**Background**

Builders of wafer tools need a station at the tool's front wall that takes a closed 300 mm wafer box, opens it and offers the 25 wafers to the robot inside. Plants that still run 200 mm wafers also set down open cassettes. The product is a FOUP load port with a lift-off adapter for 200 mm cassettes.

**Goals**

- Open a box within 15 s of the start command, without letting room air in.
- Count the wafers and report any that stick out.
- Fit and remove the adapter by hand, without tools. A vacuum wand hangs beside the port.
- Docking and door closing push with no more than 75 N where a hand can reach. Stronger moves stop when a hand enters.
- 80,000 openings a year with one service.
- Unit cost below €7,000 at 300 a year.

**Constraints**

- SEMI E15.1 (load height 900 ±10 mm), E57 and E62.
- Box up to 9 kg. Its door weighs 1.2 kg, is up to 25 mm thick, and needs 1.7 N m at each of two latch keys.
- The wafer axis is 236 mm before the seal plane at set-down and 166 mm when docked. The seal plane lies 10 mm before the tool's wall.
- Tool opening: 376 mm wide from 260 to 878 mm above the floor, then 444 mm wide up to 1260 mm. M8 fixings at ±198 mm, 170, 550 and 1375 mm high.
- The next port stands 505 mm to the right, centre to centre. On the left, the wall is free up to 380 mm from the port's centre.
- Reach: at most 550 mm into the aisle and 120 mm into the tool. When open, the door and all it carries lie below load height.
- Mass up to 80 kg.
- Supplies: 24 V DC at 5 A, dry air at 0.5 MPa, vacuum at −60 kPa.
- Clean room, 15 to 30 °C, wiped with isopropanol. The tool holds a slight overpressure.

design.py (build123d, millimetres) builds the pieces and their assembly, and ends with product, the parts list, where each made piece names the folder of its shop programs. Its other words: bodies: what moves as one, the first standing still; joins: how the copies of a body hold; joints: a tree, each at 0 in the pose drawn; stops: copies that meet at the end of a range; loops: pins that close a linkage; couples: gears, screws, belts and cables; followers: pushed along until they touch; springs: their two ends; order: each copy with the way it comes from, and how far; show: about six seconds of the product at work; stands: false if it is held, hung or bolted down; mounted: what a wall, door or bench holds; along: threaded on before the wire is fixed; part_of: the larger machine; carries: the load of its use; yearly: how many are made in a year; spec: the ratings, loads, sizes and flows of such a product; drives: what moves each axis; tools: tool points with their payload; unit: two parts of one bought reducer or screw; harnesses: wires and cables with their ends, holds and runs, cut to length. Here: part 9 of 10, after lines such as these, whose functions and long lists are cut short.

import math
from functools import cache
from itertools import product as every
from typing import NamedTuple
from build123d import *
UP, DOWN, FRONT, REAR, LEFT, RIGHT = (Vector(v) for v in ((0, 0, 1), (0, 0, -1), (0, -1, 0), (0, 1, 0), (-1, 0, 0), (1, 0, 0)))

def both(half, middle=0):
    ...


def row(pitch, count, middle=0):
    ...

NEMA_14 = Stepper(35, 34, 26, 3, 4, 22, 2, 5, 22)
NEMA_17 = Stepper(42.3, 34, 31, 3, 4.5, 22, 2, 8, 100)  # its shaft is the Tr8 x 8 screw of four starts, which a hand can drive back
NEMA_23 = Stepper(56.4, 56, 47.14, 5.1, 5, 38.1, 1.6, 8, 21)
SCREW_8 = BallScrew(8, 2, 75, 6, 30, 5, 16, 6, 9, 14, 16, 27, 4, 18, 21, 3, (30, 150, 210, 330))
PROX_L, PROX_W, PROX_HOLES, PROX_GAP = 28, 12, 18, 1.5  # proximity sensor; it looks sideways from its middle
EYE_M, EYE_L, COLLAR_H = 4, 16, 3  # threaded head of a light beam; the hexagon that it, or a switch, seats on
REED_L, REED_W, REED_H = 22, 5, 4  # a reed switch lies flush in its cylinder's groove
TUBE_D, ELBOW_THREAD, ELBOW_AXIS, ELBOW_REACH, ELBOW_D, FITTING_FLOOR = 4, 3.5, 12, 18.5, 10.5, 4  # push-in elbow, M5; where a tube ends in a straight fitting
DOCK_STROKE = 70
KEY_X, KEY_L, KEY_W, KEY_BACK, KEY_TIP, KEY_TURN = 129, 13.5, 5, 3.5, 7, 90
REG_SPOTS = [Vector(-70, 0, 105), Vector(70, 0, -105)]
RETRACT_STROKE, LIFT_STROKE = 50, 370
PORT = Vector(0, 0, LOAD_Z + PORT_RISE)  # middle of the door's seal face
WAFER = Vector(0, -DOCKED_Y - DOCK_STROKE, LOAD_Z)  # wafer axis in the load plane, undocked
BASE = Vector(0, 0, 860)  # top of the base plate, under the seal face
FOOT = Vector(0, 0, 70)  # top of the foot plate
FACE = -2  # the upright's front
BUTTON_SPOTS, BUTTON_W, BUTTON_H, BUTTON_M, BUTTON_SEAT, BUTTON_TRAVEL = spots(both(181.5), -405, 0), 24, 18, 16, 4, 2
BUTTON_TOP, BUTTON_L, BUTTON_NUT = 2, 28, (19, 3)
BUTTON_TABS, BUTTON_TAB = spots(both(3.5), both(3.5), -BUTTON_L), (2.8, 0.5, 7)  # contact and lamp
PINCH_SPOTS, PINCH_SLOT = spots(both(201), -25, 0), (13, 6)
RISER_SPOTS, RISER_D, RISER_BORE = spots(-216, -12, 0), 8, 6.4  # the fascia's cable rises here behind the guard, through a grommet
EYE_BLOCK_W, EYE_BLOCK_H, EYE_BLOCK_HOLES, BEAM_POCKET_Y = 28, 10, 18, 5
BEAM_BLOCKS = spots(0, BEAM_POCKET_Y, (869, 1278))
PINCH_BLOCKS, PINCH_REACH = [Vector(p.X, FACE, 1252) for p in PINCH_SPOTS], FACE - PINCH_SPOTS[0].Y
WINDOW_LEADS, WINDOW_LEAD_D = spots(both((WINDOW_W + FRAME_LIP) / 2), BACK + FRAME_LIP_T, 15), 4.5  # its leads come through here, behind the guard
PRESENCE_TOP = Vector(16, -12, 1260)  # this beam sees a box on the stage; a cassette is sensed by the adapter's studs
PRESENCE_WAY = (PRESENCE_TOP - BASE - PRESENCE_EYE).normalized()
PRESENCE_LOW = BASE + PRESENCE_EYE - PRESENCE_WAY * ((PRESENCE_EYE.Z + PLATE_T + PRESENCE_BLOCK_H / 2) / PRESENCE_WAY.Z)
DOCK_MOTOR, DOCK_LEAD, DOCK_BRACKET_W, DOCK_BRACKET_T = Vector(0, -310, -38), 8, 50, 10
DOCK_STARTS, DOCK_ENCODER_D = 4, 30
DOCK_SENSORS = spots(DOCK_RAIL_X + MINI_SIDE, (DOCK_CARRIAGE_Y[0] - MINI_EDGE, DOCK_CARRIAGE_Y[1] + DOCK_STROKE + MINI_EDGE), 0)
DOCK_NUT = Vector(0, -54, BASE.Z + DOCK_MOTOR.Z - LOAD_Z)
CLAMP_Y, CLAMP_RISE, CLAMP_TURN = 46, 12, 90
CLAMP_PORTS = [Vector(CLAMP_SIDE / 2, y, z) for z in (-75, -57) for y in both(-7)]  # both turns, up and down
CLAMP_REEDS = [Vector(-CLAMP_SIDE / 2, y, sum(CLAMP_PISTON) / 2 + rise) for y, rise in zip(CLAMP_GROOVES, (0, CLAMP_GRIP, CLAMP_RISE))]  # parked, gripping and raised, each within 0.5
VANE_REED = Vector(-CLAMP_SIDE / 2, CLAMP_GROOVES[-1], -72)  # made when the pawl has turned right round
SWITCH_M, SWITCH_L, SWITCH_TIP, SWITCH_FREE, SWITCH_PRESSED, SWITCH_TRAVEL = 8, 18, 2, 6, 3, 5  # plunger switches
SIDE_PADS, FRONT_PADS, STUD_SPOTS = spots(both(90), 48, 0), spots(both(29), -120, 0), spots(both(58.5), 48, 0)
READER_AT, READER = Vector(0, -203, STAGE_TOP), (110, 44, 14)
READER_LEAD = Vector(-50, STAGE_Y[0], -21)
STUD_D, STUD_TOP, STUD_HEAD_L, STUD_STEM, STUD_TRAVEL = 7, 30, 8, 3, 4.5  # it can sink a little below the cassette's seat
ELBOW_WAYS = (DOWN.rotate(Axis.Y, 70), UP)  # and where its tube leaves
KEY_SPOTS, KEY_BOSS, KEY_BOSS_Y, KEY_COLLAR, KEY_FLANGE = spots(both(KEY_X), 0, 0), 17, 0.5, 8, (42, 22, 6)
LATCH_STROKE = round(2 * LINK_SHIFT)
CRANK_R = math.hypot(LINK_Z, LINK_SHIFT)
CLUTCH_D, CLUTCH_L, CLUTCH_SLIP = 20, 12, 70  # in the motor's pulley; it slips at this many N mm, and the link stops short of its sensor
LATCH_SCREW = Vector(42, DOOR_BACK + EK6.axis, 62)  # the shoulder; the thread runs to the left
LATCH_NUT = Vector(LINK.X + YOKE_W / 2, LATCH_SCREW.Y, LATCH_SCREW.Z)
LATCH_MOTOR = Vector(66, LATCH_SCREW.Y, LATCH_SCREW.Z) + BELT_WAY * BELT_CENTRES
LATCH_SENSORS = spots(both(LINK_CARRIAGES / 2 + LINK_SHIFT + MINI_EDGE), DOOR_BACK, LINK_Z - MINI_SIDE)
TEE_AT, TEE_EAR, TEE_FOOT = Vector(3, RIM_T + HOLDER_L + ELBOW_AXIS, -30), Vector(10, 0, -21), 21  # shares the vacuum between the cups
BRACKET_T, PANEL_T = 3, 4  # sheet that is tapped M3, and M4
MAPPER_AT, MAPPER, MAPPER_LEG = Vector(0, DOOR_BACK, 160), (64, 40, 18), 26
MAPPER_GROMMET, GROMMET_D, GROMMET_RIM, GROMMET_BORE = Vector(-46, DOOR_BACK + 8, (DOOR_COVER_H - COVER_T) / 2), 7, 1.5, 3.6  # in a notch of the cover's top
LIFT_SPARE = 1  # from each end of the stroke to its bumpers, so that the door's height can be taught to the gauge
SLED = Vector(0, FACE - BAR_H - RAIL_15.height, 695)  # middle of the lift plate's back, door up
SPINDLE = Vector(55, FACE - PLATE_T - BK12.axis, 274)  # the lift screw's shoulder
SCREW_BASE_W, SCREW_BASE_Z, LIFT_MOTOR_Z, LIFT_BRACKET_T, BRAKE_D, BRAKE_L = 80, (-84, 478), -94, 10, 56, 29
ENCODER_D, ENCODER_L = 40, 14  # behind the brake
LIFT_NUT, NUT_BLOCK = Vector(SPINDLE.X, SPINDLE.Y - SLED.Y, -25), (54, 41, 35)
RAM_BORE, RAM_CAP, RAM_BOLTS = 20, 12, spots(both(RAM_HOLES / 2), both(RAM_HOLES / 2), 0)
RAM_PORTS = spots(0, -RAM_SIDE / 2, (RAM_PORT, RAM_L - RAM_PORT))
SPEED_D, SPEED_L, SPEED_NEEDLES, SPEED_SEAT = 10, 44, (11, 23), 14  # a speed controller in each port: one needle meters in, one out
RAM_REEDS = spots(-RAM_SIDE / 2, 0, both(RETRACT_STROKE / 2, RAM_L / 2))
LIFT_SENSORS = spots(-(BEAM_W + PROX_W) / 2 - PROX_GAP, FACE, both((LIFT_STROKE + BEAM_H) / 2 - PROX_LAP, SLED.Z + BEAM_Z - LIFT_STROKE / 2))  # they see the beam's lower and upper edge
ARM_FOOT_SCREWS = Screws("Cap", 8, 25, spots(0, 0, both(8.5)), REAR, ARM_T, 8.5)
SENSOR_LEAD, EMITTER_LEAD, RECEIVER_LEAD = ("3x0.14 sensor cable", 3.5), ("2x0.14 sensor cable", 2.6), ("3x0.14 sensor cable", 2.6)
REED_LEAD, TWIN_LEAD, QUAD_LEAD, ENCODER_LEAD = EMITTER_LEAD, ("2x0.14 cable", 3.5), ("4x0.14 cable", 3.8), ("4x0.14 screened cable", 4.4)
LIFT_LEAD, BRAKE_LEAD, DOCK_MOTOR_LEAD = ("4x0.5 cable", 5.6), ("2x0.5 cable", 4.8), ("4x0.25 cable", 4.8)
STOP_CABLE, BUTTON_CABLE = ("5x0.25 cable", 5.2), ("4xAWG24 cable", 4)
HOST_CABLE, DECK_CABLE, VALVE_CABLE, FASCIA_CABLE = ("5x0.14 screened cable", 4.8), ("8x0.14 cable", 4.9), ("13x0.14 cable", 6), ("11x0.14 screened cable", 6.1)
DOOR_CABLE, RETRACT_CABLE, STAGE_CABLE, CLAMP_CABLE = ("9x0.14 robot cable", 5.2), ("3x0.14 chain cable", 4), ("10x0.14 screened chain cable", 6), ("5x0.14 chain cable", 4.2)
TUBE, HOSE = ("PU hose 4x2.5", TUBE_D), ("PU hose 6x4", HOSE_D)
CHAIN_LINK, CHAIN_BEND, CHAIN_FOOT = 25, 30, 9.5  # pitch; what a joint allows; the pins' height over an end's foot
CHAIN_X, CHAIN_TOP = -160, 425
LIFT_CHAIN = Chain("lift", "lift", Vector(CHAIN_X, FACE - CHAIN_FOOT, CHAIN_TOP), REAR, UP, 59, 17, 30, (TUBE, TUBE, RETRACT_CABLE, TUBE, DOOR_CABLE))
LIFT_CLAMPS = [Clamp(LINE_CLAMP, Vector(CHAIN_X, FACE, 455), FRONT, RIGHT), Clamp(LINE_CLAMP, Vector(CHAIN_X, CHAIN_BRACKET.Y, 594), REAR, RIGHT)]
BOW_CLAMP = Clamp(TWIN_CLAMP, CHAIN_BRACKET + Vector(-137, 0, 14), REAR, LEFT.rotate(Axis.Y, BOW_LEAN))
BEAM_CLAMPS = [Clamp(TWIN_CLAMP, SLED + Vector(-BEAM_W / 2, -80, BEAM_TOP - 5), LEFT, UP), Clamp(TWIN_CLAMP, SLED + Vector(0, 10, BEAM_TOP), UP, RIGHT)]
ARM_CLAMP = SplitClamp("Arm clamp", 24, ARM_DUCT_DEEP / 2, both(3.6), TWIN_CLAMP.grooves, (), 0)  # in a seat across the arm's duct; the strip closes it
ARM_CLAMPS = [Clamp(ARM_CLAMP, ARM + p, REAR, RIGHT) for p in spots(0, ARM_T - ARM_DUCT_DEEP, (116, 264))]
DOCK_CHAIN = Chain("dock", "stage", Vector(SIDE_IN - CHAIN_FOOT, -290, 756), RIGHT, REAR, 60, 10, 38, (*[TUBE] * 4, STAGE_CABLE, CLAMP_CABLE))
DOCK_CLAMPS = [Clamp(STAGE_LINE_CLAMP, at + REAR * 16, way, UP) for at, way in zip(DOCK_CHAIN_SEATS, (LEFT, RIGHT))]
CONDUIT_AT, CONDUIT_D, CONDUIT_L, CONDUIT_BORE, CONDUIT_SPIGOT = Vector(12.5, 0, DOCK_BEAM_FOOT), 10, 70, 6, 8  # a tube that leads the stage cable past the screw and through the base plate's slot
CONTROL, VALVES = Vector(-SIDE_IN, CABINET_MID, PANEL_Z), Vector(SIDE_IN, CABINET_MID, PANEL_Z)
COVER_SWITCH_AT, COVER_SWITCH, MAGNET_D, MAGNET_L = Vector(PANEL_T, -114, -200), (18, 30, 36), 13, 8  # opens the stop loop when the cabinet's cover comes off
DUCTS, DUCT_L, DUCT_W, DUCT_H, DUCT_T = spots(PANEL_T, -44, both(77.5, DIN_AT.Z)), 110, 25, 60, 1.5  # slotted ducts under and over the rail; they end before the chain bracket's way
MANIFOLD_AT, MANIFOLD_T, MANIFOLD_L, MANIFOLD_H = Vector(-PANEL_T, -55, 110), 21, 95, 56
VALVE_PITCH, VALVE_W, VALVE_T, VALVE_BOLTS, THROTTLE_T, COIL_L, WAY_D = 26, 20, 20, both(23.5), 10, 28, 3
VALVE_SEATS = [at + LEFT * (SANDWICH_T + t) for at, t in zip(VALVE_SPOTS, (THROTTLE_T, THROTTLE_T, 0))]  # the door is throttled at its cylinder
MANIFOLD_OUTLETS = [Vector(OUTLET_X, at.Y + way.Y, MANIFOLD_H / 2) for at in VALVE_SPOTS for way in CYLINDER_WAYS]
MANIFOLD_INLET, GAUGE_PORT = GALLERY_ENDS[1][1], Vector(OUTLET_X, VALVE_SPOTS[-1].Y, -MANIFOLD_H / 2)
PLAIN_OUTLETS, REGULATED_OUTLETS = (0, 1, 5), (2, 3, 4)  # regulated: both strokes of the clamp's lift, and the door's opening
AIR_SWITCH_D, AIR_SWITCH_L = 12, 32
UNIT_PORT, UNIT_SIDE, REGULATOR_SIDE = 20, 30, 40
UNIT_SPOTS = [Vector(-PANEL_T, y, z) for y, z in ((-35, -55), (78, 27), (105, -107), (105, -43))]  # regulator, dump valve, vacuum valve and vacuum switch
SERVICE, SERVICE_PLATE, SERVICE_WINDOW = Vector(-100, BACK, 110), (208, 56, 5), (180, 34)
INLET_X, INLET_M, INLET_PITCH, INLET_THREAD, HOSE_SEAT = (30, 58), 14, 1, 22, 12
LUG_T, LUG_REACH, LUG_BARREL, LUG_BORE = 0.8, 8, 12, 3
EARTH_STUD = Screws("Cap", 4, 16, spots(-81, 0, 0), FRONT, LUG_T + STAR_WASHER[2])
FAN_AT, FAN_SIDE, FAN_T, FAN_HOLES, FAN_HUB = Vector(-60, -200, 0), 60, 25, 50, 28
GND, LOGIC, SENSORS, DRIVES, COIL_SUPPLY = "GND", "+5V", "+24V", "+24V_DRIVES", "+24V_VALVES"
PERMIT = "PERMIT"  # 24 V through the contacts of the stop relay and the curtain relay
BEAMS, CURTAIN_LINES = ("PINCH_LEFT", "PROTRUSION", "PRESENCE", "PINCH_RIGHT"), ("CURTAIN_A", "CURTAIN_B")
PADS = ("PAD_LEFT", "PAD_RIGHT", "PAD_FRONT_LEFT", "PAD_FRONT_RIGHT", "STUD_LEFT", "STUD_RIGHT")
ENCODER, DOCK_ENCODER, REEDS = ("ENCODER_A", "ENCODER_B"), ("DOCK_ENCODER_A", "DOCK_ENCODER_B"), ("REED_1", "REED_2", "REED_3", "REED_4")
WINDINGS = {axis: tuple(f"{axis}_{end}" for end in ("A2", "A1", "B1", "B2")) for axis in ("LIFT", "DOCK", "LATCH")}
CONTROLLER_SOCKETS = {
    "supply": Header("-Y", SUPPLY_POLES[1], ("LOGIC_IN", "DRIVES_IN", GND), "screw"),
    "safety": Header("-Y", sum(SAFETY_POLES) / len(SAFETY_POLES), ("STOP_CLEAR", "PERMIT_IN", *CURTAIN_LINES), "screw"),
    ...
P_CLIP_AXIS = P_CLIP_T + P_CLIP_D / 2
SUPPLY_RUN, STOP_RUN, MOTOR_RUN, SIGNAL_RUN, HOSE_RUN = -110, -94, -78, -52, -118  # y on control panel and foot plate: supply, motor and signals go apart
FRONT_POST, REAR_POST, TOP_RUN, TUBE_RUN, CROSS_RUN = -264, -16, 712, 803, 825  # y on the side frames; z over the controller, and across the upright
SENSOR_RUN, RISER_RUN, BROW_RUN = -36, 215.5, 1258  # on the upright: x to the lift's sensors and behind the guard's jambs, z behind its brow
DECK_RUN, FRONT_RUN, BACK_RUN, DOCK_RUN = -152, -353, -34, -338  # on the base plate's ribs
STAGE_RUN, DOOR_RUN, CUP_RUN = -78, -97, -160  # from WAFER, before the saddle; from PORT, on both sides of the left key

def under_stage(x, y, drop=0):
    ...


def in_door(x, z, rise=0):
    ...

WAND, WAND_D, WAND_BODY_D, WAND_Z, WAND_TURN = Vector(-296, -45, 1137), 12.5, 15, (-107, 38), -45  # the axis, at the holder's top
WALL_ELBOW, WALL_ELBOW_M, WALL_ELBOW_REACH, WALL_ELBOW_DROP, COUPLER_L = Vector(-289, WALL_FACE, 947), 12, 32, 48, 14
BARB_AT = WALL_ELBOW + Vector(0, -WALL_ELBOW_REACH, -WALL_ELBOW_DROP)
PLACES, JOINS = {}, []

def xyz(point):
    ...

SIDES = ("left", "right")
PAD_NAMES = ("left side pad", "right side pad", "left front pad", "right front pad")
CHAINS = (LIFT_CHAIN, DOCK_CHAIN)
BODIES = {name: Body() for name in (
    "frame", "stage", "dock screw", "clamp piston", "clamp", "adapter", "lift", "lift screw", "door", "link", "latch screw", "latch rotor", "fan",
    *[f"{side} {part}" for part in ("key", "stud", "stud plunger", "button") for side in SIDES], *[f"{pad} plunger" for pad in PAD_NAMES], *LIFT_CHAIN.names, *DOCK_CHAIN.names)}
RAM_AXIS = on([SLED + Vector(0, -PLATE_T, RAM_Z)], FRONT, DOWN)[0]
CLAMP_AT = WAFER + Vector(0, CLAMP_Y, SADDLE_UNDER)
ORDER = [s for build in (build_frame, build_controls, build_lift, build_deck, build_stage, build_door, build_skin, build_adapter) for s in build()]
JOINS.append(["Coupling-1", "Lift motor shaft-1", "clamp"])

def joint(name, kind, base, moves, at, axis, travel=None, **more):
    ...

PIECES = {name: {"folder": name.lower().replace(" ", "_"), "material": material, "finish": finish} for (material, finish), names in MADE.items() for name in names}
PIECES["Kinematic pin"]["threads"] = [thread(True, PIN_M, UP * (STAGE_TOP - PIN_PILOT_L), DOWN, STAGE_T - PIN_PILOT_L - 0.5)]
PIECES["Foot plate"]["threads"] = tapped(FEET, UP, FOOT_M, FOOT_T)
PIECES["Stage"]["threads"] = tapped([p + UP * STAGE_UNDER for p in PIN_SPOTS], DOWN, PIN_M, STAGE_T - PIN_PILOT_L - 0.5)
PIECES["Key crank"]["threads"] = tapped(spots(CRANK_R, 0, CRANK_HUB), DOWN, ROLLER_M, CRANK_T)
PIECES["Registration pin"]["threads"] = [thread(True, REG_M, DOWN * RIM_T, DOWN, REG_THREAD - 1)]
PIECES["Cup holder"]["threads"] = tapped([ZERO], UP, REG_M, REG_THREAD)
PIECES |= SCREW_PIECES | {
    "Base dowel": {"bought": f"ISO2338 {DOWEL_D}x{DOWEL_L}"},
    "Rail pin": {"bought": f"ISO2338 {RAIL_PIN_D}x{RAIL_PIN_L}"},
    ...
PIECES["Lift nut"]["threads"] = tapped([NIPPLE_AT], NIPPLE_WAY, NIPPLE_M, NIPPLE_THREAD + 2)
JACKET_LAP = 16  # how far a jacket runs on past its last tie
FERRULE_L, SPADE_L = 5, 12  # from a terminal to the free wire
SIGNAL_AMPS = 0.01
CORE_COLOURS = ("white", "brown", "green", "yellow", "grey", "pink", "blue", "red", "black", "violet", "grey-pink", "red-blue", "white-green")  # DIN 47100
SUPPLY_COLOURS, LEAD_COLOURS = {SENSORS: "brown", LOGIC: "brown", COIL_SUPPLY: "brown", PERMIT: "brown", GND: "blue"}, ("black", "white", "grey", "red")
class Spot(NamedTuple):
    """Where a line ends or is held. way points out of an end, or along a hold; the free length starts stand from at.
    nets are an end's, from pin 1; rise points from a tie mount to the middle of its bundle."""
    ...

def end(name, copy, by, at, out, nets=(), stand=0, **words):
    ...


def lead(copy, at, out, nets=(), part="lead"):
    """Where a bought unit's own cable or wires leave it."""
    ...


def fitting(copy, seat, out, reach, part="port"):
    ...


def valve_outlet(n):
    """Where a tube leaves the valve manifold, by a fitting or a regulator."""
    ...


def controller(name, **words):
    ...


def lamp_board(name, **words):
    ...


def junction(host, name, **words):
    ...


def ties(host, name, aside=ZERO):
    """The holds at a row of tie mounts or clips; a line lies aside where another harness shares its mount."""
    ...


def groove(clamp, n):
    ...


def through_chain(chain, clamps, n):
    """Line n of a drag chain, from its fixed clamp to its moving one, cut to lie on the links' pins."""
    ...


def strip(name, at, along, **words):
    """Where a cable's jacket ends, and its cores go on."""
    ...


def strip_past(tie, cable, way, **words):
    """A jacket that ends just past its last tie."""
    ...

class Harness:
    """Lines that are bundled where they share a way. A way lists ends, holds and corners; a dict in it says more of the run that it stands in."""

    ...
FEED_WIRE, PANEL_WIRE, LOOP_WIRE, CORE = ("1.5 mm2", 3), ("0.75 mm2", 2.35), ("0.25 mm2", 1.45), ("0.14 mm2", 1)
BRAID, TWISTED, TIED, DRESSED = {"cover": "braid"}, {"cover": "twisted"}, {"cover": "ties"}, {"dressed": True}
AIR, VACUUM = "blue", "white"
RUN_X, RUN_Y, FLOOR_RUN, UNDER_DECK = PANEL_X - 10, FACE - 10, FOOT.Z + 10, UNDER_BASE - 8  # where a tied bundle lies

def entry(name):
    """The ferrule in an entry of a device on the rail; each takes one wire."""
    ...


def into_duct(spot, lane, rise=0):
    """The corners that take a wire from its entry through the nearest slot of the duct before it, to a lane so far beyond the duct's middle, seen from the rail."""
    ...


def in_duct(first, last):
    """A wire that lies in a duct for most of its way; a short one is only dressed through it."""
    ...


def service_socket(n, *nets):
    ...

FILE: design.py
def wire_rail():
    rail = Harness("Rail", "Wire duct-2")
    for net, colour, amps, lane, *names in (
            ("LOGIC_IN", "red", 3.2, 6, "Q1 2", "XP 8"), ("LOGIC_IN", "red", 2.3, 0, "XP 6", "K1 13"), ("LOGIC_IN", "red", 0.4, 3, "XP 7", "K1 23"),
            ("LOGIC_IN", "red", 0.1, 0, "XP 1", "K1 A1"), ("LOGIC_IN", "red", 0.1, 6, "XP 4", "K2 A1"), ("LOGIC_IN", "red", 0.9, 3, "XP 5", "supply"),
            (GND, "blue", 0.1, 3, "XM 2", "K1 A2"), (GND, "blue", 0.1, 6, "XM 3", "K2 A2"), (GND, "blue", 0.1, 0, "XM 4", "Q2 0V"), (GND, "blue", 3, 0, "XM 5", "supply"),
            ("DRIVES_ON", "red", 2.3, 3, "K1 14", "Q2 IN"), ("DRIVES_IN", "red", 2.3, 0, "Q2 OUT", "supply"),
            ("STOP_PERMIT", "red", 0.4, 0, "K1 24", "K2 23"), ("PERMIT_IN", "red", 0.4, 3, "K2 24", "safety"),
            ("RESET", "orange", SIGNAL_AMPS, 6, "X1 2", "K1 S34"), ("STOP_CLEAR", "orange", SIGNAL_AMPS, 3, "K1 Y32", "safety"),
            (CURTAIN_LINES[0], "orange", SIGNAL_AMPS, 0, "K2 S12", "safety"), (CURTAIN_LINES[1], "orange", SIGNAL_AMPS, 0, "K2 S22", "safety")):
        first, last = (controller(name) if name in CONTROLLER_SOCKETS else entry(name) for name in names)
        rise = row(PANEL_WIRE[1], len(last.nets))[last.nets.index(net)] if last.nets else 0  # the wires of one terminal block share a slot
        rail.wire(net, PANEL_WIRE, colour, amps, first, in_duct(first, last), *into_duct(first, lane), *into_duct(last, lane, rise)[::-1], last)

    guard, contacts = Harness("Cover switch", "Wire duct-2"), {"STOP_A_BACK": "X2 2", "STOP_A_SHUT": "K1 S12", "STOP_B_BACK": "X3 2", "STOP_B_SHUT": "K1 S22"}
    outlet = CONTROL + COVER_SWITCH_AT + Vector(COVER_SWITCH[0] / 2, -9, COVER_SWITCH[2] / 2)
    jacket = strip("jacket", CONTROL + DUCTS[1] + Vector(30, 6 - DUCT_L / 2, 8), REAR)
    guard.cable(QUAD_LEAD, 0, lead("Cover switch-1", outlet, UP, tuple(contacts)), *ties("Control panel", "cover"), (jacket.at.X, FRONT_POST, jacket.at.Z), jacket)
    for n, ((net, name), colour) in enumerate(zip(contacts.items(), LEAD_COLOURS), 1):
        guard.wire(net, CORE, colour, SIGNAL_AMPS, jacket, in_duct(jacket, entry(name)), *into_duct(entry(name), 8.5)[::-1], entry(name), pins=(n, 1))

    def from_below(name, *cover):
        """Along the side frame and up the panel."""
        low, high = (ties(host, name)[0] for host in ("Side frame", "Control panel"))
        return low, *cover, (low.at.X + 3, high.at.Y, low.at.Z), high

    def to_entry(start, height, name):
        """On in braid, which ends at the lower duct's mouth."""
        mouth = Spot("duct", "holds", CONTROL + DUCTS[0] + Vector(height, DUCT_L / 2 + 5, -7), REAR, {"along": xyz(REAR)})
        return BRAID, (start.at.X + 4, start.at.Y, mouth.at.Z), mouth, in_duct(mouth, entry(name)), *into_duct(entry(name), 7)[::-1], entry(name)

    supply, power, way = Harness("Supply", "Power socket-1"), service_socket(0, "+24V_IN", None, GND), from_below("supply", BRAID)
    earth = end("earth stud", "Service plate-1", "ring M4", SERVICE + EARTH_STUD.heads(LUG_T)[0] + Vector(0, -LUG_BARREL, -LUG_REACH), FRONT, drawn="Earth lug-1")
    for net, colour, amps, source, name in (("+24V_IN", "brown", 3.2, power, "Q1 1"), (GND, "blue", 3.2, power, "XM 1"), ("PE", "green-yellow", 0, earth, "XE 1")):
        supply.wire(net, FEED_WIRE, colour, amps, source, *way, *to_entry(way[-1], 14, name))

    loop, way = Harness("Stop loop", "Stop socket-1"), from_below("stop")
    jacket, entries = strip_past(way[-1], STOP_CABLE, UP), {"STOP_A": "K1 S11", "STOP_A_BACK": "X2 1", "STOP_B": "K1 S21", "STOP_B_BACK": "X3 1", "RESET": "X1 1"}
    loop.cable(STOP_CABLE, 0, service_socket(1, *entries), *way, {"length": JACKET_LAP}, jacket)
    for n, ((net, name), colour) in enumerate(zip(entries.items(), CORE_COLOURS), 1):
        loop.wire(net, LOOP_WIRE, colour, SIGNAL_AMPS, jacket, *to_entry(jacket, 21, name), pins=(n, 1))


def wire_valves():
    leads, hoses, manifold = Harness("Valve leads", "Vacuum switch-1"), Harness("Panel hoses", "Vacuum switch-1"), VALVES + MANIFOLD_AT
    regulator, dump, vacuum, switch = (VALVES + at + LEFT * UNIT_PORT for at in UNIT_SPOTS)
    for n, (name, seat) in enumerate(zip(("clamp turn", "clamp lift", "retract"), VALVE_SEATS), 1):
        plug, coil = junction("Valve panel", name), manifold + seat + Vector(-VALVE_T / 2, 0, -MANIFOLD_H / 2 - COIL_L)
        leads.cable(SENSOR_LEAD, 0.05, plug, plug.at + FRONT * 20, (coil.X, coil.Y, plug.at.Z), lead(f"Solenoid valve-{n}", coil, DOWN))
    leads.cable(EMITTER_LEAD, SIGNAL_AMPS, junction("Valve panel", "air switch"), lead("Air switch-1", manifold + GAUGE_PORT + DOWN * AIR_SWITCH_L, DOWN))
    leads.cable(TWIN_LEAD, 0.07, junction("Valve panel", "vacuum valve"), *ties("Valve panel", "coil"), lead("Vacuum valve-1", vacuum + Vector(10, -UNIT_SIDE / 2 - COIL_L, 0), FRONT))
    plug = junction("Valve panel", "vacuum switch")
    leads.cable(SENSOR_LEAD, 0.05, plug, (plug.at.X, plug.at.Y, switch.Z), lead("Vacuum switch-1", switch + Vector(11, -UNIT_SIDE / 2, 0), FRONT))
    plug, coil = junction("Valve panel", "dump valve"), dump + Vector(-UNIT_SIDE, 0, -11)
    leads.cable(TWIN_LEAD, 0.07, plug, plug.at + DOWN * 24, (coil.X, coil.Y, plug.at.Z - 24), lead("Dump valve-1", coil, DOWN))

    inlet = manifold + MANIFOLD_INLET
    hoses.hose(HOSE, AIR, fitting("Filter regulator-1", regulator, REAR, REGULATOR_SIDE / 2, "out"), (dump.X, dump.Y, regulator.Z), fitting("Dump valve-1", dump, DOWN, UNIT_SIDE / 2, "in"))
    hoses.hose(HOSE, AIR, fitting("Dump valve-1", dump, UP, UNIT_SIDE / 2, "out"), (dump.X, dump.Y, inlet.Z), fitting("Supply fitting-1", inlet, REAR, ELBOW_REACH))
    hoses.hose(HOSE, VACUUM, fitting("Vacuum valve-1", vacuum, UP, UNIT_SIDE / 2, "out"), fitting("Vacuum switch-1", switch, DOWN, UNIT_SIDE / 2, "in"))

    mains, floor = Harness("Supply hoses", "Inlet-2"), ties("Foot plate", "hoses")
    inlets = [(fitting(f"Inlet-{n}", SERVICE + Vector(x, SERVICE_PLATE[2], 0), FRONT, INLET_THREAD), (SERVICE.X + x, y, SERVICE.Z - 5)) for n, x, y in zip((1, 2), INLET_X, both(3, HOSE_RUN))]
    mains.hose(HOSE, AIR, *inlets[0], *floor, (RUN_X + 2, HOSE_RUN, FLOOR_RUN), *ties("Foot plate", "air"), (RUN_X + PANEL_T, FRONT_POST, FLOOR_RUN), *ties("Side frame", "air"),
               *ties("Valve panel", "air"), (regulator.X + 5, FRONT_POST, regulator.Z), fitting("Filter regulator-1", regulator, FRONT, REGULATOR_SIDE / 2, "in"))
    mains.hose(HOSE, VACUUM, *inlets[1], *floor, (RUN_X - 8, HOSE_RUN + 4, FLOOR_RUN + 4), (RUN_X + PANEL_T, -90, 185), (RUN_X + PANEL_T, REAR_POST, 225), *ties("Side frame", "vacuum"),
               fitting("Vacuum valve-1", vacuum, DOWN, UNIT_SIDE / 2, "in"))


def wire_lift():
    power, signals = Harness("Lift motor and fan", "Proximity sensor-2"), Harness("Lift signals and host", "Proximity sensor-2")
    motor, floor = SPINDLE + UP * (LIFT_MOTOR_Z - NEMA_23.length), ties("Foot plate", "motor")

    def down(name, run, y):
        """From a socket on the controller's rear edge, down the panel to the foot plate."""
        plug = controller(name)
        return plug, (2 - RUN_X, y, plug.at.Z), *ties("Control panel", run), TIED, (-RUN_X, y, FLOOR_RUN), ties("Foot plate", run)[0]

    for kind, amps, part, nets, outlet, x in (
            (LIFT_LEAD, 1.9, "windings", WINDINGS["LIFT"], motor + Vector(-NEMA_23.side / 2, 0, 10), -5), (BRAKE_LEAD, 0.4, "brake", (PERMIT, "BRAKE"), motor + Vector(-BRAKE_D / 2, 0, -BRAKE_L / 2), 0)):
        power.cable(kind, amps, *down("lift", "motor", MOTOR_RUN), floor[1], (x, MOTOR_RUN, FLOOR_RUN), (x, outlet.Y, outlet.Z), lead("Lift motor case-1", outlet, LEFT, nets, part))
    power.cable(TWIN_LEAD, 0.1, *down("fan", "motor", MOTOR_RUN), *ties("Foot plate", "fan"), lead("Fan frame-1", FOOT + FAN_AT + Vector(-FAN_SIDE / 2, 18, 8), LEFT))

    floor, rising = ties("Foot plate", "signals"), ties("Upright", "sensors")
    host = service_socket(2, "READY", "HOST_RX", GND, "HOST_TX", "ROBOT_CLEAR")
    signals.cable(HOST_CABLE, SIGNAL_AMPS, *down("host", "signals", SIGNAL_RUN), (host.at.X - 5, SIGNAL_RUN, FLOOR_RUN + 4), host.at + FRONT * 22, host)
    signals.cable(ENCODER_LEAD, 0.05, *down("encoder", "signals", SIGNAL_RUN), floor[1],
                  lead("Lift motor case-1", motor + Vector(-ENCODER_D / 2, 0, -BRAKE_L - ENCODER_L / 2), LEFT, part="encoder"))
    for n, (name, at, count) in enumerate(zip(("lift down", "lift up"), LIFT_SENSORS, (2, 5)), 1):
        signals.cable(SENSOR_LEAD, 0.02, *down(name, "signals", SIGNAL_RUN), floor[1], (-24, SIGNAL_RUN, FLOOR_RUN + 2), (-26, -35, 120), *rising[:count],
                      lead(f"Proximity sensor-{n}", at + Vector(0, -PROX_W / 2, -PROX_L / 2), DOWN))

    reeds, held = Harness("Retract switches", "@retract cylinder"), ties("Lift plate", "reeds")
    for n, net, way in ((2, REEDS[0], REAR), (1, REEDS[1], FRONT)):
        outlet = (RAM_AXIS * Pos(RAM_REEDS[n - 1])).position + way * REED_L / 2 + DOWN * REED_LEAD[1] / 2
        turn = outlet + way * 20 + UP * (14 - 4.5 * n)
        reeds.cable(REED_LEAD, SIGNAL_AMPS, junction("Lift plate", net), *held, DRESSED, held[0].at + Vector(0, -3, 33 - 4 * n), turn + LEFT * 32, turn, outlet + way * 4.5, lead(f"Retract switch-{n}", outlet, way))


def wire_door():
    leads, cups = Harness("Door leads", "Mapping sensor-1"), Harness("Cup tubes", "Mapping sensor-1")
    past_key, sensors = ties("Door body", "key")[::-1], ties("Door body", "sensors")
    leads.cable(QUAD_LEAD, 0.8, junction("Door body", "motor"), *past_key, in_door(DOOR_RUN, 64, 10), in_door(-60, 72, 10), in_door(-35, 100, 10), *ties("Door body", "motor"),
                lead("Latch motor case-1", PORT + LATCH_MOTOR + Vector(-NEMA_14.length, -12, -5), LEFT))
    outlet = PORT + MAPPER_AT + Vector(-MAPPER[0] / 2, 11, MAPPER[2] / 2)
    leads.cable(SENSOR_LEAD, 0.13, junction("Door body", "mapper"), *past_key, in_door(DOOR_RUN, 66, 12), in_door(-39, 84, 12), *ties("Door body", "mapper"),
                PORT + MAPPER_GROMMET + DOWN * 6, (MAPPER_GROMMET.X, MAPPER_GROMMET.Y + 1, outlet.Z), lead("Mapping sensor-1", outlet, LEFT))
    left, right = (PORT + at + REAR * PROX_W / 2 + way * PROX_L / 2 for at, way in zip(LATCH_SENSORS, (RIGHT, LEFT)))
    leads.cable(SENSOR_LEAD, 0.02, junction("Door body", "unlatched"), sensors[1], in_door(-38, -30, 8), left + RIGHT * 15, lead("Proximity sensor-5", left, RIGHT))
    leads.cable(SENSOR_LEAD, 0.02, junction("Door body", "latched"), *sensors[::-1], lead("Proximity sensor-6", right, LEFT))

    tee, elbows = PORT + TEE_AT, [fitting(f"Elbow-{n}", PORT + at + REAR * TEE_AT.Y, way, ELBOW_REACH) for n, at, way in zip((1, 2), REG_SPOTS, ELBOW_WAYS)]
    cups.hose(TUBE, VACUUM, fitting("Tee-1", tee, LEFT, ELBOW_REACH, "left"), tee + LEFT * 108, *ties("Door body", "tee"), in_door(CUP_RUN, TEE_AT.Z, P_CLIP_AXIS), *ties("Door body", "cup"),
              in_door(CUP_RUN, 72, 6), elbows[0])
    cups.hose(TUBE, VACUUM, fitting("Tee-1", tee, RIGHT, ELBOW_REACH, "right"), (REG_SPOTS[1].X, tee.Y, tee.Z), elbows[1])


def wire_lift_chain():
    laid = f"Cap screw M{ARM_FOOT_SCREWS.m}x{ARM_FOOT_SCREWS.length}-1"
    lanes, tubes = [through_chain(LIFT_CHAIN, LIFT_CLAMPS, n) for n in range(len(LIFT_CHAIN.lines))], Harness("Lift tubes", laid)
    trunk = (*ties("Side frame", "tubes"), (RUN_X + PANEL_T, RUN_Y - 2, TUBE_RUN), *ties("Upright", "tubes"), (CHAIN_X - 4, RUN_Y, TUBE_RUN), *ties("Upright", "chain"))

    def from_controller(name, n):
        plug, fixed = controller(name), lanes[n][0].at
        return plug, *ties("Control panel", name), (-RUN_X - 1, MOTOR_RUN + 18, plug.at.Z), (CHAIN_X + 2, fixed.Y - 20, plug.at.Z - 28), *lanes[n]

    def to_door(n):
        """Lane n of the twin clamps: through the bow, taut onto the beam, and up the arm's duct."""
        start, side, top, low, high = (groove(clamp, n) for clamp in (BOW_CLAMP, *BEAM_CLAMPS, *ARM_CLAMPS))
        return (start, start.at + start.way * 55, side.at + Vector(-82, -78, 0), side.at + FRONT * 64, side, {"length": 94 - n / 2}, (side.at.X + 1 + 7 * n, top.at.Y - 44 - 6 * n, top.at.Z - 1 - n), top,
                (low.at.X, low.at.Y, top.at.Z), low, high)

    for n, (port, name) in enumerate(zip(RAM_PORTS[::-1], ("front", "rear"))):
        outlet, inlet, held = VALVES + MANIFOLD_AT + MANIFOLD_OUTLETS[4 + n], (RAM_AXIS * Pos(port)).position, ties("Chain bracket", name)[0]
        tubes.hose(TUBE, AIR, valve_outlet(4 + n), (RUN_X - 2, outlet.Y, 738 - 6 * n), (RUN_X - 12, -106, 738 - 6 * n), (RUN_X + 2, REAR_POST - 2, 738 - 6 * n),
                   *trunk, *lanes[1 - n], held, held.at + held.way * 55, inlet + LEFT * (SPEED_L + 20), fitting(f"Speed controller-{2 - n}", inlet, LEFT, SPEED_L))
    tubes.hose(TUBE, VACUUM, fitting("Vacuum switch-1", VALVES + UNIT_SPOTS[3] + LEFT * UNIT_PORT, UP, UNIT_SIDE / 2, "out"), *ties("Valve panel", "vacuum"), *trunk, *lanes[3],
               *to_door(1), fitting("Tee-1", PORT + TEE_AT, DOWN, ELBOW_REACH, "stem"))
    plug, held = junction("Door body", "cable"), ties("Door body", "cable")[0]
    Harness("Door cable", laid).cable(DOOR_CABLE, 0.8, *from_controller("door", 4), *to_door(0), {"length": 95}, (ARM_CLAMP.lanes[0], held.at.Y + 8, held.at.Z - 1), held, (plug.at.X, plug.at.Y, held.at.Z), plug)
    plug = junction("Lift plate", "cable")
    Harness("Retract cable", laid).cable(RETRACT_CABLE, SIGNAL_AMPS, *from_controller("retract", 2), (lanes[2][-1].at.X, plug.at.Y - 4, plug.at.Z), plug)


def rise_from(name, z):
    """From a socket on the controller's top edge, through its tie, to a corner at z."""
    plug = controller(name)
    return plug, *ties("Control panel", name), (-RUN_X - 2, plug.at.Y, z)

def wire_dock_chain():
    laid = BODIES[DOCK_CHAIN.names[-1]][-1]
    cables, tubes, reeds = Harness("Stage and valve cables", laid), Harness("Clamp tubes", laid), Harness("Clamp switches", "@stage bracket")
    lanes, across = [through_chain(DOCK_CHAIN, DOCK_CLAMPS, n) for n in range(len(DOCK_CHAIN.lines))], ties("Upright", "cables")
    trunk = (*ties("Side frame", "left"), (-RUN_X - 3, RUN_Y - 2, CROSS_RUN), *across, (RUN_X + 3, RUN_Y - 2, CROSS_RUN), *ties("Side frame", "right"))
    plug, held, channel = junction("Stage", "cable", fitted_in_place=True), ties("Stage bracket", "stage")[0], under_stage(CONDUIT_AT.X, 0, 2.5)
    jacket = strip_past(held, STAGE_CABLE, LEFT, body="stage")
    cables.cable(STAGE_CABLE, 0.1, *rise_from("stage", CROSS_RUN), *trunk, *lanes[4], {"length": 108}, (lanes[4][-1].at.X, held.at.Y, lanes[4][-1].at.Z + 8), held, {"length": JACKET_LAP}, jacket)
    cables.loom(CORE, 0.1, jacket, BRAID, DRESSED, (CONDUIT_AT.X, jacket.at.Y, jacket.at.Z), channel, (plug.at.X, channel.Y, channel.Z), plug)
    held = ties("Stage bracket", "clamp")[0]
    cables.cable(CLAMP_CABLE, SIGNAL_AMPS, *rise_from("clamp", CROSS_RUN), *trunk, *lanes[5], (lanes[5][-1].at.X, held.at.Y, lanes[5][-1].at.Z + 1), held, junction("Stage bracket", "cable"))
    plug, falling = controller("valves"), ties("Valve panel", "cable")
    cables.cable(VALVE_CABLE, 0.2, plug, *ties("Control panel", "valves"), (-RUN_X - 1, SIGNAL_RUN, plug.at.Z), *ties("Control panel", "riser"), (10 - RUN_X, SIGNAL_RUN, 765), (12 - RUN_X, SIGNAL_RUN, CROSS_RUN - 2),
                 (-150, RUN_Y - 5, CROSS_RUN), *across, (150, RUN_Y - 5, CROSS_RUN), (RUN_X - 2, falling[0].at.Y, 795), *falling, junction("Valve panel", "cable"))

    for n, (outlet, port) in enumerate(zip(MANIFOLD_OUTLETS, CLAMP_PORTS)):
        outlet, port, (fixed, _, moving) = VALVES + MANIFOLD_AT + outlet, CLAMP_AT + port, lanes[n]
        tubes.hose(TUBE, AIR, valve_outlet(n), (outlet.X, outlet.Y, fixed.at.Z), *lanes[n],
                   (moving.at.X, port.Y - 8 * (n // 2), moving.at.Z), (moving.at.X - 30 + 15 * (n // 2), port.Y, port.Z), fitting(f"Straight fitting-{len(PLAIN_OUTLETS) + n + 1}", port, RIGHT, ELBOW_REACH))
    for net, n in zip(REEDS, (2, 1, 3, 4)):  # gripping, parked, raised, turned
        plug, outlet = junction("Stage bracket", net), CLAMP_AT + [*CLAMP_REEDS, VANE_REED][n - 1] + Vector(REED_LEAD[1] / 2, 0, -REED_L / 2)
        reeds.cable(REED_LEAD, SIGNAL_AMPS, plug, plug.at + REAR * (8 + 10 * n), DRESSED, (outlet.X - 8, outlet.Y, outlet.Z - 20) if n < 4 else (outlet.X, outlet.Y, plug.at.Z), lead(f"Clamp switch-{n}", outlet, DOWN))


def wire_deck():
    dock, leads = Harness("Dock motor", "Button nut-2"), Harness("Deck leads", "Button nut-2")
    low, high = (ties(host, "dock")[0] for host in ("Side frame", "Base plate"))
    trunk, motor = (low, TIED, (-RUN_X - PANEL_T, DOCK_RUN, low.at.Z), high.at + Vector(-30, 0, -4), high), BASE + DOCK_MOTOR + FRONT * NEMA_17.length
    dock.cable(DOCK_MOTOR_LEAD, 0.45, *rise_from("dock", low.at.Z), *trunk, lead("Dock motor case-1", motor + Vector(-NEMA_17.side / 2, 6, 0), LEFT, part="windings"))
    dock.cable(ENCODER_LEAD, 0.05, *rise_from("dock encoder", low.at.Z), *trunk, lead("Dock motor case-1", motor + Vector(-DOCK_ENCODER_D / 2, -ENCODER_L / 2, 0), LEFT, part="encoder"))
    Harness("Deck cable", "Button nut-2").cable(DECK_CABLE, 0.1, controller("deck"), *ties("Control panel", "deck"), junction("Base plate", "cable"))

    left, front, back, sensors = (ties("Base plate", name)[::-1] for name in ("left", "front", "back", "sensors"))
    for n, (side, at, way) in enumerate(zip(SIDES, BUTTON_SPOTS, ([(DECK_RUN - 12, FRONT_RUN - 4, UNDER_DECK + 2)], [(DECK_RUN + 3, FRONT_RUN, UNDER_DECK), *front])), 1):
        tabs = end(f"{side} button", f"Button case-{n}", "spade 2.8", BASE + at + DOWN * BUTTON_L, DOWN, stand=SPADE_L, pins={str(k): xyz(BASE + at + p) for k, p in enumerate(BUTTON_TABS, 1)})
        leads.cable(BUTTON_CABLE, 0.02, junction("Base plate", f"{side} button"), *left, *way, tabs.at + Vector(-0.1 * at.X, 30, -30), tabs.at + DOWN * 30, tabs)
    outlet = PRESENCE_LOW - PRESENCE_WAY * EYE_L / 2
    leads.cable(EMITTER_LEAD, 0.01, junction("Base plate", "presence"), *left, (DECK_RUN - 8, -385, UNDER_DECK - 8), outlet - PRESENCE_WAY * 22, lead("Beam head-7", outlet, -PRESENCE_WAY))
    pinches = [lead(f"Beam head-{n}", BASE + at + UP * (1 - EYE_L), DOWN) for n, at in enumerate(PINCH_SPOTS, 1)]
    leads.cable(EMITTER_LEAD, 0.01, junction("Base plate", "left pinch"), DRESSED, (-174, -65, UNDER_DECK), pinches[0].at + DOWN * 12, pinches[0])

    def from_back(name):
        plug = junction("Base plate", name)
        return plug, (plug.at.X, BACK_RUN, UNDER_DECK - 1)

    leads.cable(EMITTER_LEAD, 0.01, *from_back("right pinch"), *back, DRESSED, pinches[1].at + DOWN * 12, pinches[1])
    outlet = BEAM_BLOCKS[0] + Vector(0, -BEAM_POCKET_Y, -EYE_L / 2)
    leads.cable(EMITTER_LEAD, 0.01, *from_back("protrusion"), *back[:2], (-4, BACK_RUN + 5, UNDER_DECK + 1), (0, 1, UNDER_DECK + 1), lead("Beam head-3", outlet, DOWN))
    for n, (name, at, way) in enumerate(zip(("undocked", "docked"), DOCK_SENSORS, (REAR, FRONT))):
        outlet = BASE + at + way * PROX_L / 2 + UP * PROX_W / 2
        turn = outlet + way * 16
        leads.cable(SENSOR_LEAD, 0.02, *from_back(name), *back[:3], (sensors[0].at.X, BACK_RUN, UNDER_DECK - 1), *sensors[:2 - n], (turn.X, turn.Y, UNDER_DECK - 4), turn, lead(f"Proximity sensor-{3 + n}", outlet, way))


def wire_stage():
    leads, reader = Harness("Stage switches", "@reader"), Harness("Reader lead", "@reader")
    sides, across = ties("Stage", "sides"), ties("Stage", "across")[::-1]
    left, right = sides[:1], (*across, under_stage(75, STAGE_RUN, 7.5), sides[1])
    for n, (net, way, out) in enumerate(zip(PADS, (left, right, (), ties("Stage", "front"), left, right), (FRONT, FRONT, LEFT, REAR, FRONT, FRONT))):
        outlet = PLACES["Switch case"][n].position + out * (SWITCH_M + 1) / 2 + DOWN * (SWITCH_L - COLLAR_H / 2)
        leads.loom(CORE, SIGNAL_AMPS, junction("Stage", net), *way, lead(f"Switch case-{n + 1}", outlet, out))
    reader.loom(CORE, 0.1, junction("Stage", "reader", fitted_in_place=True), TWISTED, *ties("Stage", "reader"), TWISTED, WAFER + READER_LEAD + Vector(0, 24, -2), WAFER + READER_LEAD + FRONT * 8,
                lead("Tag reader-1", WAFER + READER_AT + Vector(READER_LEAD.X, READER[1] / 2, 2 - READER[2]), REAR))


def wire_window():
    laid, plug, past_block = ties("Upright", "brow")[0].name, lamp_board("cable", fitted_in_place=True), RISER_RUN + 4
    jamb, beams = ties("Upright", "left jamb", LEFT * 3), Harness("Beam receivers", laid)
    Harness("Fascia cable", laid).cable(FASCIA_CABLE, 0.3, *rise_from("fascia", 750), (-RUN_X - 5, REAR_POST, 752), *ties("Side frame", "fascia"), (-RUN_X - 5, REAR_POST, 814), RISER_SPOTS[0] + UP * 838,
                                        *jamb, (-past_block, RUN_Y - 4, 1240), (-past_block, RUN_Y - 4, plug.at.Z), plug)
    for n, (s, side, half) in enumerate(zip((-1, 1), SIDES, ("receiver", "emitter"))):
        plug, outlet, jamb = lamp_board(f"curtain {half}", fitted_in_place=True, after="@fascia"), PORT + WINDOW_LEADS[n], ties("Upright", f"{side} jamb", LEFT * 3.5 * s)[:-3:-1]
        Harness(f"Curtain {half}", laid).cable((QUAD_LEAD, TWIN_LEAD)[n], 0.07, plug, (plug.at.X, plug.at.Y, BROW_RUN - 4), ties("Upright", "brow", DOWN * 2)[n], (s * 178, RUN_Y + 4, BROW_RUN - 1),
                                               (s * 195, FACE - 4, 1274), (s * past_block, FACE - 4, 1274), (s * past_block, FACE - 4, 1238), *jamb,
                                               DRESSED, outlet + Vector(0, -31, 28), outlet + FRONT * 31, lead(f"Curtain {half}-1", outlet, FRONT))
        plug, outlet = lamp_board(f"{side} pinch", after="@fascia"), PINCH_BLOCKS[n] + Vector(0, -PINCH_REACH, EYE_L / 2)
        beams.cable(RECEIVER_LEAD, 0.01, plug, (plug.at.X, plug.at.Y, BROW_RUN + 2), ties("Upright", "brow", UP * 2)[n], DRESSED, (s * 169, RUN_Y + 2, BROW_RUN + 2),
                    outlet + Vector(-19 * s, 8, 10), outlet + UP * 10, lead(f"Beam head-{5 + n}", outlet, UP))
    plug, outlet = lamp_board("protrusion", after="@fascia"), BEAM_BLOCKS[1] + Vector(0, -BEAM_POCKET_Y, EYE_L / 2)
    beams.cable(RECEIVER_LEAD, 0.01, plug, DRESSED, (plug.at.X, plug.at.Y, BROW_RUN), (-25, -8, BROW_RUN), outlet + Vector(-25, -8, 11), outlet + UP * 11, lead("Beam head-4", outlet, UP))
    plug, outlet = lamp_board("presence", after="@fascia"), PRESENCE_TOP + PRESENCE_WAY * EYE_L / 2
    beams.cable(RECEIVER_LEAD, 0.01, plug, (plug.at.X, plug.at.Y, BROW_RUN), (56, -9, BROW_RUN), (47, -8, 1271), outlet + PRESENCE_WAY * 7, lead("Beam head-8", outlet, PRESENCE_WAY))


def wire_wand():
    Harness("Wand hose", "Wand-1").hose(HOSE, VACUUM, fitting("Wand-1", WAND, DOWN, -WAND_Z[0]), WAND + DOWN * 140, WAND + Vector(6, -34, -215), WAND + Vector(14, -95, -560),
                                        BARB_AT + Vector(0, 15, -322), fitting("Hose barb-1", BARB_AT, DOWN, COUPLER_L))


for wire_up in (wire_rail, wire_valves, wire_lift, wire_dock_chain, wire_deck, wire_stage, wire_door, wire_lift_chain, wire_window, wire_wand):
    wire_up()

AIR_BAR, MOST_BAR, CLAMP_PULL = 5, 7, 60  # as set, and the regulator's top; N at the pawl, whose outlet regulator is set to 3 bar
SHUT_BAR = 2  # the regulator plate's setting
SHUT_FORCE = round(SHUT_BAR / 10 * math.pi * RAM_BORE**2 / 4)  # N: less than the docked stage holds, and than a finger bears
DOCK_TORQUE, DOCK_FRICTION = 90, 6  # N mm at 0.45 A; the thread's least angle of friction
DOCK_PITCH_R = (NEMA_17.shaft - DOCK_LEAD / DOCK_STARTS / 2) / 2
DOCK_HELIX = math.degrees(math.atan(DOCK_LEAD / (2 * math.pi * DOCK_PITCH_R)))  # 20 degrees, far from locking: without power the stage is pushed back by hand; with it, it holds 100 N
DOCK_STALL = round(DOCK_TORQUE / DOCK_PITCH_R / math.tan(math.radians(DOCK_HELIX + DOCK_FRICTION)))  # N: less than a finger bears
KEY_TORQUE, LATCH_EFFICIENCY = 1700, 0.85  # N mm that each key must give; belt and ball screw
LATCH_THRUST = round(CLUTCH_SLIP * 2 * math.pi * LATCH_EFFICIENCY / SCREW_8.lead)  # N at the link when the clutch slips
JAM_TORQUE = round(LATCH_THRUST * CRANK_R, -2)  # N mm on one key that sticks half way round, where its lever is longest

product = {
    "name": "FOUP load port",
    "yearly": 300,
    "pieces": PIECES,
    "bodies": {name: list(body) for name, body in BODIES.items()},
    "joins": JOINS,
    "joints": [
        joint("dock", "slide", "frame", "stage", WAFER + DOCK_NUT, REAR, (0, DOCK_STROKE)),
        joint("dock screw", "hinge", "frame", "dock screw", BASE + DOCK_MOTOR, REAR),
        joint("clamp lift", "slide", "stage", "clamp piston", CLAMP_AT, UP, (0, CLAMP_RISE)),
        joint("clamp turn", "hinge", "clamp piston", "clamp", CLAMP_AT, UP, (0, CLAMP_TURN), after={"clamp lift": CLAMP_RISE}),
        joint("lift", "slide", "frame", "lift", SLED + LIFT_NUT, UP, (-LIFT_STROKE - LIFT_SPARE, LIFT_SPARE), after={"retract": RETRACT_STROKE}),
        joint("lift screw", "hinge", "frame", "lift screw", SPINDLE, UP),
        joint("retract", "slide", "lift", "door", RAM_AXIS.position, REAR, (0, RETRACT_STROKE)),
        joint("latch", "slide", "door", "link", PORT + LATCH_NUT, RIGHT, (-LATCH_STROKE, 0)),
        joint("latch screw", "hinge", "door", "latch screw", PORT + LATCH_SCREW, RIGHT),
        joint("latch rotor", "hinge", "door", "latch rotor", PORT + LATCH_MOTOR, RIGHT),
        joint("fan", "hinge", "frame", "fan", FOOT + FAN_AT, UP),
        joint("adapter", "slide", "stage", "adapter", WAFER, UP, (0, 60), loose=True),
        *[joint(f"{side} key", "hinge", "door", f"{side} key", PORT + at, FRONT, (0, KEY_TURN)) for side, at in zip(SIDES, KEY_SPOTS)],
        *[joint(f"{side} stud", "slide", "adapter", f"{side} stud", WAFER + at, UP, (-STUD_TRAVEL, 0)) for side, at in zip(SIDES, STUD_SPOTS)],
        *[joint(f"{side} stud plunger", "slide", "stage", f"{side} stud plunger", WAFER + at, UP, (-SWITCH_TRAVEL, 0)) for side, at in zip(SIDES, STUD_SPOTS)],
        *[joint(f"{pad} plunger", "slide", "stage", f"{pad} plunger", WAFER + at, UP, (SWITCH_FREE - SWITCH_PRESSED - SWITCH_TRAVEL, SWITCH_FREE - SWITCH_PRESSED))
          for pad, at in zip(PAD_NAMES, SIDE_PADS + FRONT_PADS)],
        *[joint(f"{side} button", "slide", "frame", f"{side} button", BASE + at, UP, (-BUTTON_TRAVEL, 0)) for side, at in zip(SIDES, BUTTON_SPOTS)],
        *[joint(name, "hinge", before, name, pin, -chain.side, (-bend, CHAIN_BEND - bend), limp=True)
          for chain in CHAINS for (name, bend), before, pin in zip(chain.bends().items(), ["frame", *chain.names], chain.pins()[1:])],
    ],
